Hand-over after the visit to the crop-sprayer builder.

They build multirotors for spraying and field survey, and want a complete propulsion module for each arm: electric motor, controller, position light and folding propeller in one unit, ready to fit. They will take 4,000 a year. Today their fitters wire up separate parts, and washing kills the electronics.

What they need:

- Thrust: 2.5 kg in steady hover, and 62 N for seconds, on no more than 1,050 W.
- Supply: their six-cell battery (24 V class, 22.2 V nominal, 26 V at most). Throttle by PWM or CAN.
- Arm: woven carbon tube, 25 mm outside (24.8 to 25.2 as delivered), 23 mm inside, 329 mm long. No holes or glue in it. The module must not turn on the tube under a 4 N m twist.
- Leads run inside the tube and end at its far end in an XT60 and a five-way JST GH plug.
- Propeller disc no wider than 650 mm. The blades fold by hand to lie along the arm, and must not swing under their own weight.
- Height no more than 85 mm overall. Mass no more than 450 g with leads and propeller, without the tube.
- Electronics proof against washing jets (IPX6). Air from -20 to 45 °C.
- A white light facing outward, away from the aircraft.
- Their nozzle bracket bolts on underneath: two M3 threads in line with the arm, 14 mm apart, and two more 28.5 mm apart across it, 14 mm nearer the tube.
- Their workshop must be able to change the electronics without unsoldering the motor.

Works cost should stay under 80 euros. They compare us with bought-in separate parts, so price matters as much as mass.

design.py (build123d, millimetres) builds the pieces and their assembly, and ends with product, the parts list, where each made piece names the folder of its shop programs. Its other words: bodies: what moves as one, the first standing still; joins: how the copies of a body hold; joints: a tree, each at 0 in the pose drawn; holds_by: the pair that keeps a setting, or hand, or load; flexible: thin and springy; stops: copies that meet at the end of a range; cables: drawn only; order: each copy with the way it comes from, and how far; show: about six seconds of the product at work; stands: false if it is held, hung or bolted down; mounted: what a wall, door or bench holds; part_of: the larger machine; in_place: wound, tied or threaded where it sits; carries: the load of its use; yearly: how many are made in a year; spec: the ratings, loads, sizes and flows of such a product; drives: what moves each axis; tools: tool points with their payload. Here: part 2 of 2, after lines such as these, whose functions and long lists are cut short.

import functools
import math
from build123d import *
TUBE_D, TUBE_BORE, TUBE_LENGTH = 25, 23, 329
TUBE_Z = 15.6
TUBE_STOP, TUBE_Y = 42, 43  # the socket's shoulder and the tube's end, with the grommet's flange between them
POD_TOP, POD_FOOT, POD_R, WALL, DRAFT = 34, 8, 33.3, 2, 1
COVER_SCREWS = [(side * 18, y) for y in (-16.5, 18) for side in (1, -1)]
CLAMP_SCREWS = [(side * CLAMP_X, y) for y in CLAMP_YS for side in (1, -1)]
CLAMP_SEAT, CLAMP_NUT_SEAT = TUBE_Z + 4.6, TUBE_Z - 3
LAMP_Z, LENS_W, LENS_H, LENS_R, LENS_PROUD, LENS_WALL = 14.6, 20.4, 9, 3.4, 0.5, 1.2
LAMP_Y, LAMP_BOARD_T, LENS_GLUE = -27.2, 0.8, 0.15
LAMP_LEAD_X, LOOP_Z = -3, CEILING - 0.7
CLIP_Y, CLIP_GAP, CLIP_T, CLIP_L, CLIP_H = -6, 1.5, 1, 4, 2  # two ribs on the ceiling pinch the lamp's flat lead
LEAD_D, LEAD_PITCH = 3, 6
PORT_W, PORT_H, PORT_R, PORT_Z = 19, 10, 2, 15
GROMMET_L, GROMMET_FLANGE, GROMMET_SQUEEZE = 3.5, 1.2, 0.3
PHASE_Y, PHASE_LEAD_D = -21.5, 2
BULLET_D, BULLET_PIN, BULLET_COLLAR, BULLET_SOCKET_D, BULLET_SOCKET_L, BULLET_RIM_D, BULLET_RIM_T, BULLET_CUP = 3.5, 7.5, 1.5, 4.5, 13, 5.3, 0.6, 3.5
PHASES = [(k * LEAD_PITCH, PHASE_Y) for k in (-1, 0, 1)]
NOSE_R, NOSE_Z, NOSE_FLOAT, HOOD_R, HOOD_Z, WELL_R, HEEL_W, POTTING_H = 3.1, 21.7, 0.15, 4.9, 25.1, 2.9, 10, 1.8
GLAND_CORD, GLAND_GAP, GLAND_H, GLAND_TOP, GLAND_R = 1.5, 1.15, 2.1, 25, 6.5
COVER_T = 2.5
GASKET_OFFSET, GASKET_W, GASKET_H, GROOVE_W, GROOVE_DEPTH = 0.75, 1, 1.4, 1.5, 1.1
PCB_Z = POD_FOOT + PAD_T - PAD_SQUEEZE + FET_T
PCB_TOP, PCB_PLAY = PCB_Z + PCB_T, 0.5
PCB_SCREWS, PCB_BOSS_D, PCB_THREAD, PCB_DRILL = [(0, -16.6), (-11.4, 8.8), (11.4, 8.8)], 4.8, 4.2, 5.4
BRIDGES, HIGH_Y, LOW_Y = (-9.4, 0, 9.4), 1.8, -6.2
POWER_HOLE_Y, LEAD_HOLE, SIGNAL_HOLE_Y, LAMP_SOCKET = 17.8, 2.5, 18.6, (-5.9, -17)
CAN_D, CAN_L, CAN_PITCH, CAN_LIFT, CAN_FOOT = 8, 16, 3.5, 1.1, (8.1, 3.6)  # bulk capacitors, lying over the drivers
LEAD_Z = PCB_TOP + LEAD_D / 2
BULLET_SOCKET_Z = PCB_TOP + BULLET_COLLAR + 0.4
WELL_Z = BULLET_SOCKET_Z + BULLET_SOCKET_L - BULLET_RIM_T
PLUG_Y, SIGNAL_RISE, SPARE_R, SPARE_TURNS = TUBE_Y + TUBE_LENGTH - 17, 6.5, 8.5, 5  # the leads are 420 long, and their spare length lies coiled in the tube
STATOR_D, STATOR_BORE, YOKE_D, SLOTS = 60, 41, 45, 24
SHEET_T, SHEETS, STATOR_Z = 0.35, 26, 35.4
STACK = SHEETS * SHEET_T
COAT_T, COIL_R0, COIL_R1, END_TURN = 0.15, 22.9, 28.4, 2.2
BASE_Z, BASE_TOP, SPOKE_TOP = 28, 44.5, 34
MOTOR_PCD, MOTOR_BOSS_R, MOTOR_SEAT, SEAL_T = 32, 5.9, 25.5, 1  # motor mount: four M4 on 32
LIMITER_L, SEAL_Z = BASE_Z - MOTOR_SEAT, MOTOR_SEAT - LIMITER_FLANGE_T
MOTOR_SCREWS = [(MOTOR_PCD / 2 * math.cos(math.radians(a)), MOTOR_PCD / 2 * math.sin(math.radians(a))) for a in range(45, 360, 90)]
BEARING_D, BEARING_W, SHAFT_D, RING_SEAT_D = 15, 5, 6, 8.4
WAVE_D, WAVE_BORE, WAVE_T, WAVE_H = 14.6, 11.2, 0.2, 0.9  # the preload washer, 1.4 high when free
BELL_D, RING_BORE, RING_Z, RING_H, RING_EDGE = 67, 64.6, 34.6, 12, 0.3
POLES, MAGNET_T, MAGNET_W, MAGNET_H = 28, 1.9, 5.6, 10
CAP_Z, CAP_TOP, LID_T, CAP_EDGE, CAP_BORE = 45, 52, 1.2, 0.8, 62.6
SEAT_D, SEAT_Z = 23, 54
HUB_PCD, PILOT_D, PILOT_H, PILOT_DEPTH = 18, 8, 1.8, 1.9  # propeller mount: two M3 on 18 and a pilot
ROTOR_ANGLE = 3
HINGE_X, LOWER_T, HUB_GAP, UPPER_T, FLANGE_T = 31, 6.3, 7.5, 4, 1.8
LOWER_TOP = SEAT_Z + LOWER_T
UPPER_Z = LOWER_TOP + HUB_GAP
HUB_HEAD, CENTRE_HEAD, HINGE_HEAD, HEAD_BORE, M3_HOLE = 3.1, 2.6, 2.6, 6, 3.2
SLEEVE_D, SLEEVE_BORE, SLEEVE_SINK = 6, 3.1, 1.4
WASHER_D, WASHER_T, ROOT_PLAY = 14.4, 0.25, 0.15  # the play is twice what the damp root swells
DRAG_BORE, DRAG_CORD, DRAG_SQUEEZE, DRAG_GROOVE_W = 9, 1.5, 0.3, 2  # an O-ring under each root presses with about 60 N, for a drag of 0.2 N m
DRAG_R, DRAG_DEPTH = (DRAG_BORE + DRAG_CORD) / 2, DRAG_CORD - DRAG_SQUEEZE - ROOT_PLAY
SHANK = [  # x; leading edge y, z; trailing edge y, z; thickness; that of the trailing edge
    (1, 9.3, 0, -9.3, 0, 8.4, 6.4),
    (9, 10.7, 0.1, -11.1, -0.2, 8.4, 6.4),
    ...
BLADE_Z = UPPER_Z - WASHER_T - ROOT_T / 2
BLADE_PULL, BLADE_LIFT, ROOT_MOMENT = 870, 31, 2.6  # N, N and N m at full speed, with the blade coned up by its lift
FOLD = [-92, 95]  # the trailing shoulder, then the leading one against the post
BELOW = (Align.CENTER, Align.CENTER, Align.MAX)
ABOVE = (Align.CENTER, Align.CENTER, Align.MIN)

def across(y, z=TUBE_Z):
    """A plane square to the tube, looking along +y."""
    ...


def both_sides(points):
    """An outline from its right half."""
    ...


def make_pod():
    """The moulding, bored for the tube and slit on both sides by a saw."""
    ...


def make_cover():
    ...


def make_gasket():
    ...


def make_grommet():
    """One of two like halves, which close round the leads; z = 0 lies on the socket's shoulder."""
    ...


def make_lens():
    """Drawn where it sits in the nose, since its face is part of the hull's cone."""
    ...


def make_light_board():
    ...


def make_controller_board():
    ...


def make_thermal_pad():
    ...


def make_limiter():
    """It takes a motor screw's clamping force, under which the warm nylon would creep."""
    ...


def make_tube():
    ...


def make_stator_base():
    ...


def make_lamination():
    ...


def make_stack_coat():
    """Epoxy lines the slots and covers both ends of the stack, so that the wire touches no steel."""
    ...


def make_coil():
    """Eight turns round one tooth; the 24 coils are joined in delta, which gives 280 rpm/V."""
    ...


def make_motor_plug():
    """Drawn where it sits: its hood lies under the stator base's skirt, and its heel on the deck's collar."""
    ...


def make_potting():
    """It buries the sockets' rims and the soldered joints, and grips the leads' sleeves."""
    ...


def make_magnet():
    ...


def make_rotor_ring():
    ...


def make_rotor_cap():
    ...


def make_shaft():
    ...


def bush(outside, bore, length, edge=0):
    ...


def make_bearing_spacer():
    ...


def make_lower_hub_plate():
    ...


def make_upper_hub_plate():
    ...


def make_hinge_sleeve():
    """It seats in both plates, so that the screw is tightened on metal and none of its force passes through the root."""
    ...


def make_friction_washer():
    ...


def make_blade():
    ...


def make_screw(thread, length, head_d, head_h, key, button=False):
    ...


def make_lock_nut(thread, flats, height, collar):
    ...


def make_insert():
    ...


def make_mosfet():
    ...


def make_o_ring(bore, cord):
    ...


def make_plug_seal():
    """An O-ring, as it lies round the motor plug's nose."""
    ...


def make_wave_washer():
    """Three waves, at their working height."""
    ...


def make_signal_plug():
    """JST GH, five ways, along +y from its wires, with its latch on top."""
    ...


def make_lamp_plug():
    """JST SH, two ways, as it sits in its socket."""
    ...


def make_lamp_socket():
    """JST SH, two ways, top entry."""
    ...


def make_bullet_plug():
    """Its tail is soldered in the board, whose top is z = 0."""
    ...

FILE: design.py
def make_bullet_socket():
    """Its mouth is at z = 0; a solid web parts it from the solder cup, which has a rim."""
    with BuildPart() as socket:
        Cylinder(BULLET_SOCKET_D / 2, BULLET_SOCKET_L, align=ABOVE)
        Cylinder(BULLET_D / 2, BULLET_PIN + 0.5, align=ABOVE, mode=Mode.SUBTRACT)
        chamfer(socket.edges().group_by(Axis.Z)[0].sort_by(SortBy.RADIUS)[0], 0.3)
        with Locations((0, 0, BULLET_SOCKET_L)):
            Cylinder(BULLET_RIM_D / 2, BULLET_RIM_T, align=BELOW)
            Cylinder(BULLET_D / 2, BULLET_CUP, align=BELOW, mode=Mode.SUBTRACT)
    return socket.part


def make_capacitor():
    """It lies toward -y from where its bent leads meet the board."""
    axis = CAN_LIFT + CAN_D / 2
    with BuildPart() as can:
        with BuildSketch(across(-1.2, axis)):
            Circle(CAN_D / 2)
        extrude(amount=-CAN_L)
        fillet(can.edges().filter_by(GeomType.CIRCLE), 0.5)
        with BuildSketch(across(0.3, axis)):
            with GridLocations(CAN_PITCH, 0, 2, 1):
                Rectangle(0.6, 0.6)
        extrude(amount=-1.5)
        with GridLocations(CAN_PITCH, 0, 2, 1):
            Box(0.6, 0.6, axis, align=ABOVE)
            Box(0.6, 2.2, 0.6, align=(Align.CENTER, Align.MAX, Align.MIN))
    return can.part


def make_power_plug():
    """XT60, along +y from its solder cups."""
    with BuildPart() as plug:
        with BuildSketch(Plane.XZ) as body:
            Rectangle(15.6, 8.1)
            chamfer(body.vertices().group_by(Axis.X)[0], 2.6)
        extrude(amount=-16)
        with BuildSketch(Plane.XZ.offset(-16)):
            offset(body.sketch_local, -1, kind=Kind.INTERSECTION)
            with GridLocations(7.2, 0, 2, 1):
                Circle(1.75, mode=Mode.SUBTRACT)
        extrude(amount=8, mode=Mode.SUBTRACT)
    return plug.part


if __name__ == "__main__":
    rotor, down = Rot(0, 0, ROTOR_ANGLE), Rot(180, 0, 0)
    hinges = [rotor * Rot(0, 0, a) * Pos(HINGE_X, 0, 0) for a in (0, 180)]
    lamination, coil, magnet, mosfet = make_lamination(), make_coil(), make_magnet(), make_mosfet()
    outer_ring, inner_ring = bush(BEARING_D, 9.4, BEARING_W, 0.3), bush(8.9, SHAFT_D, BEARING_W)
    bearings = [Pos(0, 0, z) for z in (BASE_Z, CAP_Z - BEARING_W)]
    lamp, lock_nut = Pos(*LAMP_SOCKET, PCB_TOP), make_lock_nut(3, 5.5, 2.4, 1.6)
    assembly = Compound(children=[
        make_pod(),  # Pod-1
        across(TUBE_Y).location * make_tube(),  # Arm tube-1
        *[Pos(x, y, CLAMP_SEAT) * make_screw(3, 12, 5.5, 3, 2.5) for x, y in CLAMP_SCREWS],  # Clamp screw
        *[Pos(x, y, CLAMP_NUT_SEAT) * Rot(180, 0, 30) * lock_nut for x, y in CLAMP_SCREWS],  # Clamp nut
        make_lens(),  # Lens-1
        Pos(0, LAMP_Y, LAMP_Z) * Rot(90, 0, 0) * make_light_board(),  # Light board-1
        *[across(TUBE_STOP).location * Rot(0, 0, a) * make_grommet() for a in (0, 180)],  # Grommet
        *[Pos(x, y, MOTOR_SEAT) * make_limiter() for x, y in MOTOR_SCREWS],  # Limiter
        *[Pos(x, y, POD_FOOT) * down * make_insert() for x, y in COVER_SCREWS],  # Insert
        make_cover(),  # Cover-1
        Pos(0, 0, POD_FOOT - GROOVE_DEPTH) * make_gasket(),  # Gasket-1
        *[Pos(x, y, POD_FOOT - COVER_T) * down * make_screw(2.5, 6, 4.7, 1.4, 1.5, True) for x, y in COVER_SCREWS],  # Cover screw
        Pos(0, (HIGH_Y + LOW_Y) / 2, POD_FOOT) * make_thermal_pad(),  # Thermal pad-1
        Pos(0, 0, PCB_Z) * make_controller_board(),  # Controller board-1
        *[Pos(x, y, PCB_Z) * mosfet for x in BRIDGES for y in (HIGH_Y, LOW_Y)],  # MOSFET
        *[Pos(x, y, PCB_TOP) * make_capacitor() for x, y in both_sides([CAN_FOOT])],  # Capacitor
        *[Pos(x, y, PCB_TOP) * make_bullet_plug() for x, y in PHASES],  # Bullet plug
        *[Pos(x, y, PCB_TOP) * make_screw(2, 5, 3.8, 2, 1.5) for x, y in PCB_SCREWS],  # Board screw
        lamp * make_lamp_socket(),  # Lamp socket-1
        lamp * make_lamp_plug(),  # Lamp plug-1
        Pos(0, PLUG_Y, PORT_Z) * make_power_plug(),  # Power plug-1
        Pos(0, PLUG_Y, PORT_Z + SIGNAL_RISE) * make_signal_plug(),  # Signal plug-1
        make_motor_plug(),  # Motor plug-1
        *[Pos(x, y, BULLET_SOCKET_Z) * make_bullet_socket() for x, y in PHASES],  # Bullet socket
        Pos(0, 0, WELL_Z) * make_potting(),  # Potting-1
        Pos(0, 0, GLAND_TOP - GLAND_H + GLAND_CORD / 2) * make_plug_seal(),  # Plug seal-1
        make_stator_base(),  # Stator base-1
        *[Pos(x, y, SEAL_Z) * down * bush(7, 4, SEAL_T) for x, y in MOTOR_SCREWS],  # Sealing washer
        *[Pos(x, y, SEAL_Z - SEAL_T) * down * make_screw(4, 10, 7.6, 2.2, 2.5, True) for x, y in MOTOR_SCREWS],  # Motor screw
        *[Pos(0, 0, STATOR_Z + k * SHEET_T) * lamination for k in range(SHEETS)],  # Lamination
        Pos(0, 0, STATOR_Z) * make_stack_coat(),  # Stack coat-1
        *[Rot(0, 0, k * 360 / SLOTS) * Pos(0, 0, STATOR_Z + STACK / 2) * coil for k in range(SLOTS)],  # Coil
        *[place * outer_ring for place in bearings],  # Bearing outer ring
        *[place * inner_ring for place in bearings],  # Bearing inner ring
        Pos(0, 0, BASE_Z + BEARING_W) * make_bearing_spacer(),  # Bearing spacer-1
        Pos(0, 0, CAP_Z - BEARING_W - WAVE_H) * make_wave_washer(),  # Wave washer-1
        rotor * make_shaft(),  # Shaft-1
        Pos(0, 0, BASE_Z - 0.8) * bush(9, 3.2, 0.8),  # End washer-1
        Pos(0, 0, BASE_Z - 0.8) * down * make_screw(3, 6, 5.7, 1.65, 2, True),  # End screw-1
        rotor * make_rotor_cap(),  # Rotor cap-1
        Pos(0, 0, RING_Z) * make_rotor_ring(),  # Rotor ring-1
        *[rotor * Rot(0, 0, k * 360 / POLES) * Pos(0, 0, CAP_Z) * magnet for k in range(POLES)],  # Magnet
        rotor * Pos(0, 0, SEAT_Z) * make_lower_hub_plate(),  # Lower hub plate-1
        rotor * Pos(0, 0, LOWER_TOP - CENTRE_HEAD) * make_screw(4, 6, 7.6, 2.2, 2.5, True),  # Centre screw-1
        *[rotor * Pos(x, 0, LOWER_TOP - HUB_HEAD) * make_screw(3, 8, 5.5, 3, 2.5) for x in (HUB_PCD / 2, -HUB_PCD / 2)],  # Hub screw
        *[place * Pos(0, 0, LOWER_TOP + (ROOT_PLAY - DRAG_DEPTH) / 2) * make_o_ring(DRAG_BORE, DRAG_CORD) for place in hinges],  # Drag ring
        *[place * Pos(0, 0, LOWER_TOP - SLEEVE_SINK) * make_hinge_sleeve() for place in hinges],  # Hinge sleeve
        *[place * Pos(0, 0, z) * make_friction_washer() for z in (LOWER_TOP + ROOT_PLAY, UPPER_Z - WASHER_T) for place in hinges],  # Friction washer
        *[place * Pos(0, 0, BLADE_Z) * make_blade() for place in hinges],  # Blade
        rotor * Pos(0, 0, UPPER_Z) * make_upper_hub_plate(),  # Upper hub plate-1
        *[place * Pos(0, 0, SEAT_Z + HINGE_HEAD) * down * make_screw(3, 20, 5.7, 1.65, 2, True) for place in hinges],  # Hinge screw
        *[place * Pos(0, 0, UPPER_Z + UPPER_T) * lock_nut for place in hinges],  # Hinge nut
    ])


def copies(name, count, first=1):
    return [f"{name}-{k}" for k in range(first, count + 1)]


def put(names, way, travel):
    return {"put": [names] if isinstance(names, str) else names, "from": way, "travel": travel}


def hinge_at(k, out=0, up=0):
    turn = math.radians(ROTOR_ANGLE + 180 * k)
    return [(HINGE_X + out) * math.cos(turn), (HINGE_X + out) * math.sin(turn), BLADE_Z + up]


def lead(d, finish, *points):
    return {"d": d, "finish": finish, "through": [["frame", list(at), list(way)] for at, way in points]}


def tube_lead(finish, x, start, phase, end):
    """Free from its holes in the board to the grommet, then coiled along the tube to its plug."""
    first, length, count = TUBE_Y + 17, PLUG_Y - TUBE_Y - 34, 4 * SPARE_TURNS
    swing = 2 * math.pi * SPARE_TURNS * SPARE_R / length
    turns = {first + length * k / count: math.radians(phase + 90 * k) for k in range(1, count)}
    spare = [((SPARE_R * math.cos(a), y, TUBE_Z + SPARE_R * math.sin(a)), (-swing * math.sin(a), 1, swing * math.cos(a))) for y, a in turns.items()]
    return lead(LEAD_D, finish, ((x, start, LEAD_Z), BACK), ((x, TUBE_STOP - GROMMET_L, TUBE_Z), BACK), ((x, TUBE_Y + 1, TUBE_Z), BACK), *spare, (end, BACK))


def phase_lead(x, dx, dy):
    """The winding's short, sleeved end, from its socket's cup up to the coils."""
    cup, top = BULLET_SOCKET_Z + BULLET_SOCKET_L - BULLET_CUP + 0.1, WELL_Z + POTTING_H
    return lead(PHASE_LEAD_D, "black rubber", ((x, PHASE_Y, cup), UP), ((x, PHASE_Y, top), UP), ((x + dx, PHASE_Y + dy, STATOR_Z - END_TURN), [dx, dy, 2]))


def blade_load(k):
    """Pull and lift as one force, whose line leaves the root's moment; the two pulls cancel in the hub."""
    out, turn = SHANK[2][0], math.radians(ROTOR_ANGLE + 180 * k)
    return {"on": f"Blade-{k + 1}", "newtons": round(math.hypot(BLADE_PULL, BLADE_LIFT)), "way": [BLADE_PULL * math.cos(turn), BLADE_PULL * math.sin(turn), BLADE_LIFT],
            "at": hinge_at(k, out, (BLADE_LIFT * out - 1000 * ROOT_MOMENT) / BLADE_PULL)}


UP, DOWN, BACK, FRONT = [0, 0, 1], [0, 0, -1], [0, 1, 0], [0, -1, 0]
STAINLESS, BLACK_ANODISED = "stainless steel", "black anodised"

product = {
    "name": "A6-M 6S propulsion arm module",
    "yearly": 4000,
    "part_of": "multirotor",
    "stands": False,
    "mounted": ["Arm tube-1"],
    "pieces": {
        "Pod": {"folder": "pod", "material": "PA6-GF30", "finish": "#1f1f21 plastic"},
        "Cover": {"folder": "cover", "material": "aluminium A380", "finish": "#1b1b1d paint"},
        "Gasket": {"folder": "gasket", "material": "silicone", "finish": "black rubber"},
        "Grommet": {"folder": "grommet", "material": "silicone", "finish": "black rubber"},
        "Thermal pad": {"folder": "thermal_pad", "material": "silicone", "finish": "grey rubber"},  # a ceramic-filled grade
        "Lens": {"folder": "lens", "material": "PC", "finish": "clear"},
        "Light board": {"folder": "light_board", "material": "FR4", "finish": "white"},
        "Controller board": {"folder": "controller_board", "material": "FR4", "finish": "green"},
        "Limiter": {"folder": "limiter", "material": "stainless steel 303", "finish": STAINLESS},
        "Stator base": {"folder": "stator_base", "material": "aluminium 6061-T6", "finish": BLACK_ANODISED},
        "Motor plug": {"folder": "motor_plug", "material": "PBT-GF30", "finish": "black plastic"},
        "Lamination": {"folder": "lamination", "material": "electrical steel M270-35A", "finish": "steel"},
        "Bearing spacer": {"folder": "bearing_spacer", "material": "aluminium 6061-T6", "finish": "aluminium"},
        "Shaft": {"folder": "shaft", "material": "stainless steel 420", "finish": STAINLESS},
        "Rotor cap": {"folder": "rotor_cap", "material": "aluminium 6061-T6", "finish": BLACK_ANODISED},
        "Rotor ring": {"folder": "rotor_ring", "material": "mild steel S235", "finish": "#222224 paint"},
        "Lower hub plate": {"folder": "lower_hub_plate", "material": "aluminium 6061-T6", "finish": BLACK_ANODISED},
        "Upper hub plate": {"folder": "upper_hub_plate", "material": "aluminium 6061-T6", "finish": BLACK_ANODISED},
        "Hinge sleeve": {"folder": "hinge_sleeve", "material": "stainless steel 303", "finish": STAINLESS},
        "Friction washer": {"folder": "friction_washer", "material": "PET", "finish": "black plastic"},
        "Blade": {"folder": "blade", "material": "PA6-GF30", "finish": "#2e2e30 plastic"},
        "Arm tube": {"bought": "woven carbon fibre tube 25 x 23", "material": "carbon fibre epoxy", "finish": "#1c1c1e plastic", "grams": 38},
        "Stack coat": {"bought": "insulating epoxy resin for stators, class H, 0.15 thick", "material": "epoxy resin", "finish": "green plastic", "grams": 1.2},
        "Potting": {"bought": "two-part epoxy potting resin", "material": "epoxy resin", "finish": "black plastic", "grams": 0.2},
        "Plug seal": {"bought": "silicone O-ring 13.5 x 1.5, laid as an oval", "material": "silicone", "finish": "black rubber", "grams": 0.1},
        "Drag ring": {"bought": "ORING 9x1.5", "material": "rubber EPDM", "finish": "black rubber"},
        "Coil": {"bought": "enamelled copper winding wire, class 220, 8 turns of 4 x 0.45", "material": "copper", "finish": "copper", "grams": 1.5},
        "Magnet": {"bought": "neodymium arc magnet N45SH 10 x 5.6 x 1.9, nickel-plated", "material": "neodymium", "finish": "nickel", "grams": 0.8},
        "Bearing outer ring": {"bought": "BEARING 696"},  # the shielded, stainless kind
        "Bearing inner ring": {"bought": "BEARING 696"},
        "Wave washer": {"bought": "wave spring washer for bearing 696, 14.6 x 11.2 x 0.2, 1.4 high, 20 N", "material": "stainless spring steel 301", "finish": STAINLESS, "grams": 0.11, "flexible": True},
        "End washer": {"bought": "large washer ISO7093 M3, 9 x 0.8", "material": STAINLESS, "finish": STAINLESS, "grams": 0.35},
        # The screws without a lock nut go in with thread lock
        "End screw": {"bought": "ISO7380 M3x6", "finish": STAINLESS},
        "Sealing washer": {"bought": "bonded seal for M4, 7 x 1, NBR in a steel ring", "material": "rubber NBR", "finish": "black rubber", "grams": 0.15},
        "Motor screw": {"bought": "ISO7380 M4x10", "finish": STAINLESS},
        "Centre screw": {"bought": "ISO7380 M4x6", "finish": STAINLESS},
        "Hub screw": {"bought": "ISO4762 M3x8", "finish": STAINLESS},
        "Hinge screw": {"bought": "ISO7380 M3x20", "finish": STAINLESS},
        "Hinge nut": {"bought": "ISO10511 M3", "finish": STAINLESS},
        "Clamp screw": {"bought": "ISO4762 M3x12", "finish": STAINLESS},
        "Clamp nut": {"bought": "ISO10511 M3", "finish": STAINLESS},
        "Cover screw": {"bought": "ISO7380 M2.5x6", "finish": STAINLESS},
        "Board screw": {"bought": "ISO4762 M2x5", "finish": STAINLESS},
        "Insert": {"bought": "INSERT M2.5x4"},
        "MOSFET": {"bought": "power MOSFET CSD18509Q5B, 40 V 100 A, 5 x 6", "material": "epoxy", "finish": "black plastic", "grams": 0.12},
        "Capacitor": {"bought": "polymer capacitor 330 uF 35 V, 8 x 16, radial", "material": "aluminium", "finish": "aluminium", "grams": 1.3},
        "Bullet plug": {"bought": "gold-plated 3.5 mm bullet connector, plug for boards, 50 A", "material": "brass", "finish": "gold", "grams": 0.7},
        "Bullet socket": {"bought": "gold-plated 3.5 mm bullet connector, socket with rim and solder cup, 50 A", "material": "brass", "finish": "gold", "grams": 0.8},
        "Signal plug": {"bought": "JST GH latching plug GHR-05V-S, 5 ways", "material": "PA6", "finish": "white plastic", "grams": 0.15},
        "Lamp socket": {"bought": "JST SH socket BM02B-SRSS-TB, 2 ways", "material": "PA6", "finish": "white plastic", "grams": 0.06},
        "Lamp plug": {"bought": "JST SH plug SHR-02V-S-B, 2 ways", "material": "PA6", "finish": "white plastic", "grams": 0.05},
        "Power plug": {"bought": "XT60 battery plug, 60 A", "material": "PA6", "finish": "yellow plastic", "grams": 3.5},
    },
    "bodies": {
        "frame": ["Pod-1"],
        "rotor": ["Shaft-1", "Rotor cap-1", "Rotor ring-1", *copies("Magnet", POLES), *copies("Bearing inner ring", 2), "Bearing spacer-1", "End washer-1", "End screw-1",
                  "Lower hub plate-1", "Upper hub plate-1", "Centre screw-1", *copies("Hub screw", 2), *copies("Hinge screw", 2), *copies("Hinge nut", 2),
                  *copies("Hinge sleeve", 2), *copies("Drag ring", 2), *copies("Friction washer", 4)],
        "blade 1": ["Blade-1"],
        "blade 2": ["Blade-2"],
    },
    "joins": [
        ["Arm tube-1", "Pod-1", "clamp"],
        *[[name, "Pod-1", "glue"] for name in ["Lens-1", *copies("Limiter", 4)]],  # the glue seals them too
        *[[name, "Motor plug-1", "glue"] for name in ["Potting-1", *copies("Bullet socket", 3)]],
        *[[name, "Pod-1", "press"] for name in copies("Insert", 4)],  # knurled, and melted in
        *[[name, "Controller board-1", "solder"] for name in [*copies("MOSFET", 6), *copies("Bullet plug", 3), "Lamp socket-1"]],
        *[[name, "Controller board-1", "solder"] for name in copies("Capacitor", 2)],  # their cans are bedded in silicone as well
        ["Lamp plug-1", "Lamp socket-1", "press"],  # plugged in by hand, and held by friction
        ["Thermal pad-1", "Cover-1", "glue"],  # it clings by its own tack, and the MOSFETs squeeze it
        *[[name, "Stator base-1", "glue"] for name in copies("Lamination", SHEETS)],  # the strip comes with a bonding varnish, which bakes the stack solid
        ["Stack coat-1", f"Lamination-{SHEETS}", "glue"],
        *[[name, "Stack coat-1", "glue"] for name in copies("Coil", SLOTS)],  # varnished after winding
        ["Bearing outer ring-1", "Stator base-1", "press"],  # a light fit with retaining compound, which holds when the base is hot
        ["Shaft-1", "Rotor cap-1", "press"],
        ["Rotor ring-1", "Rotor cap-1", "press"],  # the magnets' glue bonds its teeth as well
        *[[name, "Rotor ring-1", "glue"] for name in copies("Magnet", POLES)],
    ],
    "joints": [
        {"name": "rotor", "type": "hinge", "on": "frame", "moves": "rotor", "at": [0, 0, CAP_Z - BEARING_W], "axis": UP},
        *[{"name": f"fold {k + 1}", "type": "hinge", "on": "rotor", "moves": f"blade {k + 1}", "at": hinge_at(k), "axis": UP, "range": FOLD,
           "holds_by": [f"Friction washer-{k + 3}", f"Blade-{k + 1}"]} for k in range(2)],
    ],
    "stops": [{"joint": f"fold {k}", "at": end, "between": [f"Blade-{k}", "Lower hub plate-1"]} for k in (1, 2) for end in FOLD],
    "drives": [{"joint": "rotor", "by": ["Coil-1", "Magnet-1"], "rated": 0.67, "peak": 1.63, "speed": 4600 * 6, "brake": False}],  # all coils on all magnets
    "tools": [{"on": "Lower hub plate-1", "at": [0, 0, BLADE_Z], "payload_kg": 2.5}],
    "carries": [{"on": ["Lower hub plate-1"], "newtons": 62, "way": UP}],
    # Rails
    #   Battery, 22.2 V (26 at most), 11 A in hover and 47 A for seconds: six cells in the aircraft, by the keyed XT60 and two 16 AWG leads to J1.
    #     The module has no fuse: the controller limits current and temperature, and a diode clamps surges.
    #   12 V, 0.15 A: step-down converter on the controller, for the gate drivers and the lamp.
    #   3.3 V, 0.08 A: a second one, for the microcontroller and the CAN transceiver.
    # Loads and inputs
    #   Motor: three MOSFET half bridges, by the bullet plugs at J2, the motor's plug, which parts from them as the cover comes off, and the winding's three sleeved ends.
    #     It has no brake or encoder; the currents in three shunts, each read by a Kelvin pair, give the rotor's angle.
    #   Lamp: a switch transistor on the controller, by a two-core lead from J4.
    #   Throttle (PWM or CAN): by the latching plug and a five-core lead, soldered in at J3. Zero throttle or a lost signal stops the motor; there is no stop button.
    #   Supply voltage and the bridge's temperature: divider and thermistor on the controller.
    # The three long leads are soldered into holes 20 before the grommet, which is their relief; that free length bends as the controller goes in or out.
    "cables": [
        tube_lead("red rubber", LEAD_PITCH, POWER_HOLE_Y, 0, (3.6, PLUG_Y, PORT_Z)),
        tube_lead("black rubber", -LEAD_PITCH, POWER_HOLE_Y, 180, (-3.6, PLUG_Y, PORT_Z)),
        tube_lead("grey rubber", 0, SIGNAL_HOLE_Y, 90, (0, PLUG_Y, PORT_Z + SIGNAL_RISE)),
        phase_lead(-LEAD_PITCH, -2.4, -1.8),
        phase_lead(0, 0, -3),
        phase_lead(LEAD_PITCH, 2.4, -1.8),
        # the lamp's flat pair is held up by its clip, and loops back between the capacitors, so that its plug is reached with the cover off
        lead(0.8, "white rubber", ((LAMP_LEAD_X, LAMP_Y, LAMP_Z), BACK), ((LAMP_LEAD_X, PHASE_Y + 2, LAMP_Z), BACK), ((0, CLIP_Y - CLIP_L / 2, LOOP_Z), BACK), ((0, CLIP_Y + CLIP_L / 2, LOOP_Z), BACK),
             ((3, 8, LOOP_Z), BACK), ((0, 11, LOOP_Z), [-1, 0, 0]), ((-3, 8, LOOP_Z), FRONT), ((-3, -9, LOOP_Z), FRONT),
             ((LAMP_SOCKET[0] + 0.7, LAMP_SOCKET[1] + 2.7, LOOP_Z), [-0.3, -1, 0]), ((*LAMP_SOCKET, PCB_TOP + 6.3), DOWN)),
    ],
    "order": [
        # The bell is spun and balanced to G6.3 with putty between its vanes
        {"group": "bell", "steps": [{"put": ["Rotor cap-1"]}, put("Rotor ring-1", DOWN, 15), put(copies("Magnet", POLES), DOWN, 15), put("Shaft-1", UP, 30)]},
        # The sockets are soldered to the winding's ends in a jig, and go into the plug when they are cold
        {"group": "plug", "steps": [{"put": ["Motor plug-1"]}, put(copies("Bullet socket", 3), UP, 15), {"put": ["Potting-1"], "in_place": "poured"}, put("Plug seal-1", DOWN, 15)]},
        {"group": "motor", "steps": [
            {"put": ["Stator base-1"]},
            *[put(name, UP, 15) for name in copies("Lamination", SHEETS)],
            {"put": ["Stack coat-1"], "in_place": "poured"},
            *[{"put": [name], "in_place": "wound"} for name in copies("Coil", SLOTS)],
            put("@plug", DOWN, 15),
            put(["Bearing outer ring-1", "Bearing inner ring-1"], DOWN, 15),
            put("Bearing spacer-1", UP, 20),
            put("Wave washer-1", UP, 15),
            put(["Bearing outer ring-2", "Bearing inner ring-2"], UP, 15),
            put("@bell", UP, 30),
            put("End washer-1", DOWN, 10),
            put("End screw-1", DOWN, 15),
        ]},
        {"group": "board", "steps": [
            {"put": ["Controller board-1"]},
            put(copies("MOSFET", 6), DOWN, 5),
            put("Lamp socket-1", UP, 8),
            put(copies("Bullet plug", 3) + copies("Capacitor", 2), UP, 12),
        ]},
        {"group": "controller", "steps": [
            {"put": ["Cover-1"]},
            put(["Gasket-1", "Thermal pad-1"], UP, 10),
            put("@board", UP, 15),
            put(copies("Board screw", 3), UP, 15),
            put("Lamp plug-1", UP, 15),  # it hangs on the light board's lead, and goes in just before the cover closes
        ]},
        # The blades are paired by their moments, and the propeller is balanced with putty in the upper plate's dishes
        {"group": "propeller", "steps": [
            {"put": ["Lower hub plate-1"]},
            put(copies("Hinge sleeve", 2) + copies("Drag ring", 2), UP, 15),
            put(copies("Friction washer", 2), UP, 15),
            put(copies("Blade", 2), UP, 30),
            put(copies("Friction washer", 4, 3), UP, 15),
            put("Upper hub plate-1", UP, 15),
            put(copies("Hinge screw", 2), DOWN, 25),
            put(copies("Hinge nut", 2), UP, 10),
        ]},
        {"group": "grommet", "steps": [{"put": ["Grommet-1"]}, put("Grommet-2", UP, 15)]},
        {"put": ["Pod-1"]},
        put(copies("Insert", 4), DOWN, 15),
        put(copies("Limiter", 4), DOWN, 30),
        put("Light board-1", FRONT, 15),
        put("Lens-1", FRONT, 15),
        put("@motor", UP, 25),
        put(copies("Sealing washer", 4), DOWN, 30),
        put(copies("Motor screw", 4), DOWN, 40),
        # The controller comes with its leads and their plugs, which go first, out through the port.
        {"put": ["Power plug-1"], "path": [[0, -PLUG_Y, 0], [0, 0, -30]]},
        {"put": ["Signal plug-1"], "path": [[0, -20, 0], [0, 0, -SIGNAL_RISE], [0, 20 - PLUG_Y, 0], [0, 0, -30]]},
        put("@controller", DOWN, 30),
        put(copies("Cover screw", 4), DOWN, 15),
        put("@propeller", UP, 25),
        put(["Centre screw-1", *copies("Hub screw", 2)], UP, 30),
        put("@grommet", BACK, 50),
        put("Arm tube-1", BACK, TUBE_LENGTH + 10),
        put(copies("Clamp nut", 4), DOWN, 15),
        put(copies("Clamp screw", 4), UP, 30),
    ],
    "show": [
        {"move": {"fold 1": FOLD[1], "fold 2": FOLD[0]}, "seconds": 1.2},
        {"move": {"fold 1": 0, "fold 2": 0}, "seconds": 1.2},
        {"light": True, "seconds": 0.5},
        {"move": {"rotor": 1440}, "seconds": 3.5, "steady": True},
    ],
    "spec": {
        "grams": 381 + 38,
        "size": [585, None, 77],
        "volts": 24,
        "watts": 1050,
        "ip": 6,
        "loads": [blade_load(k) for k in range(2)],
    },
}
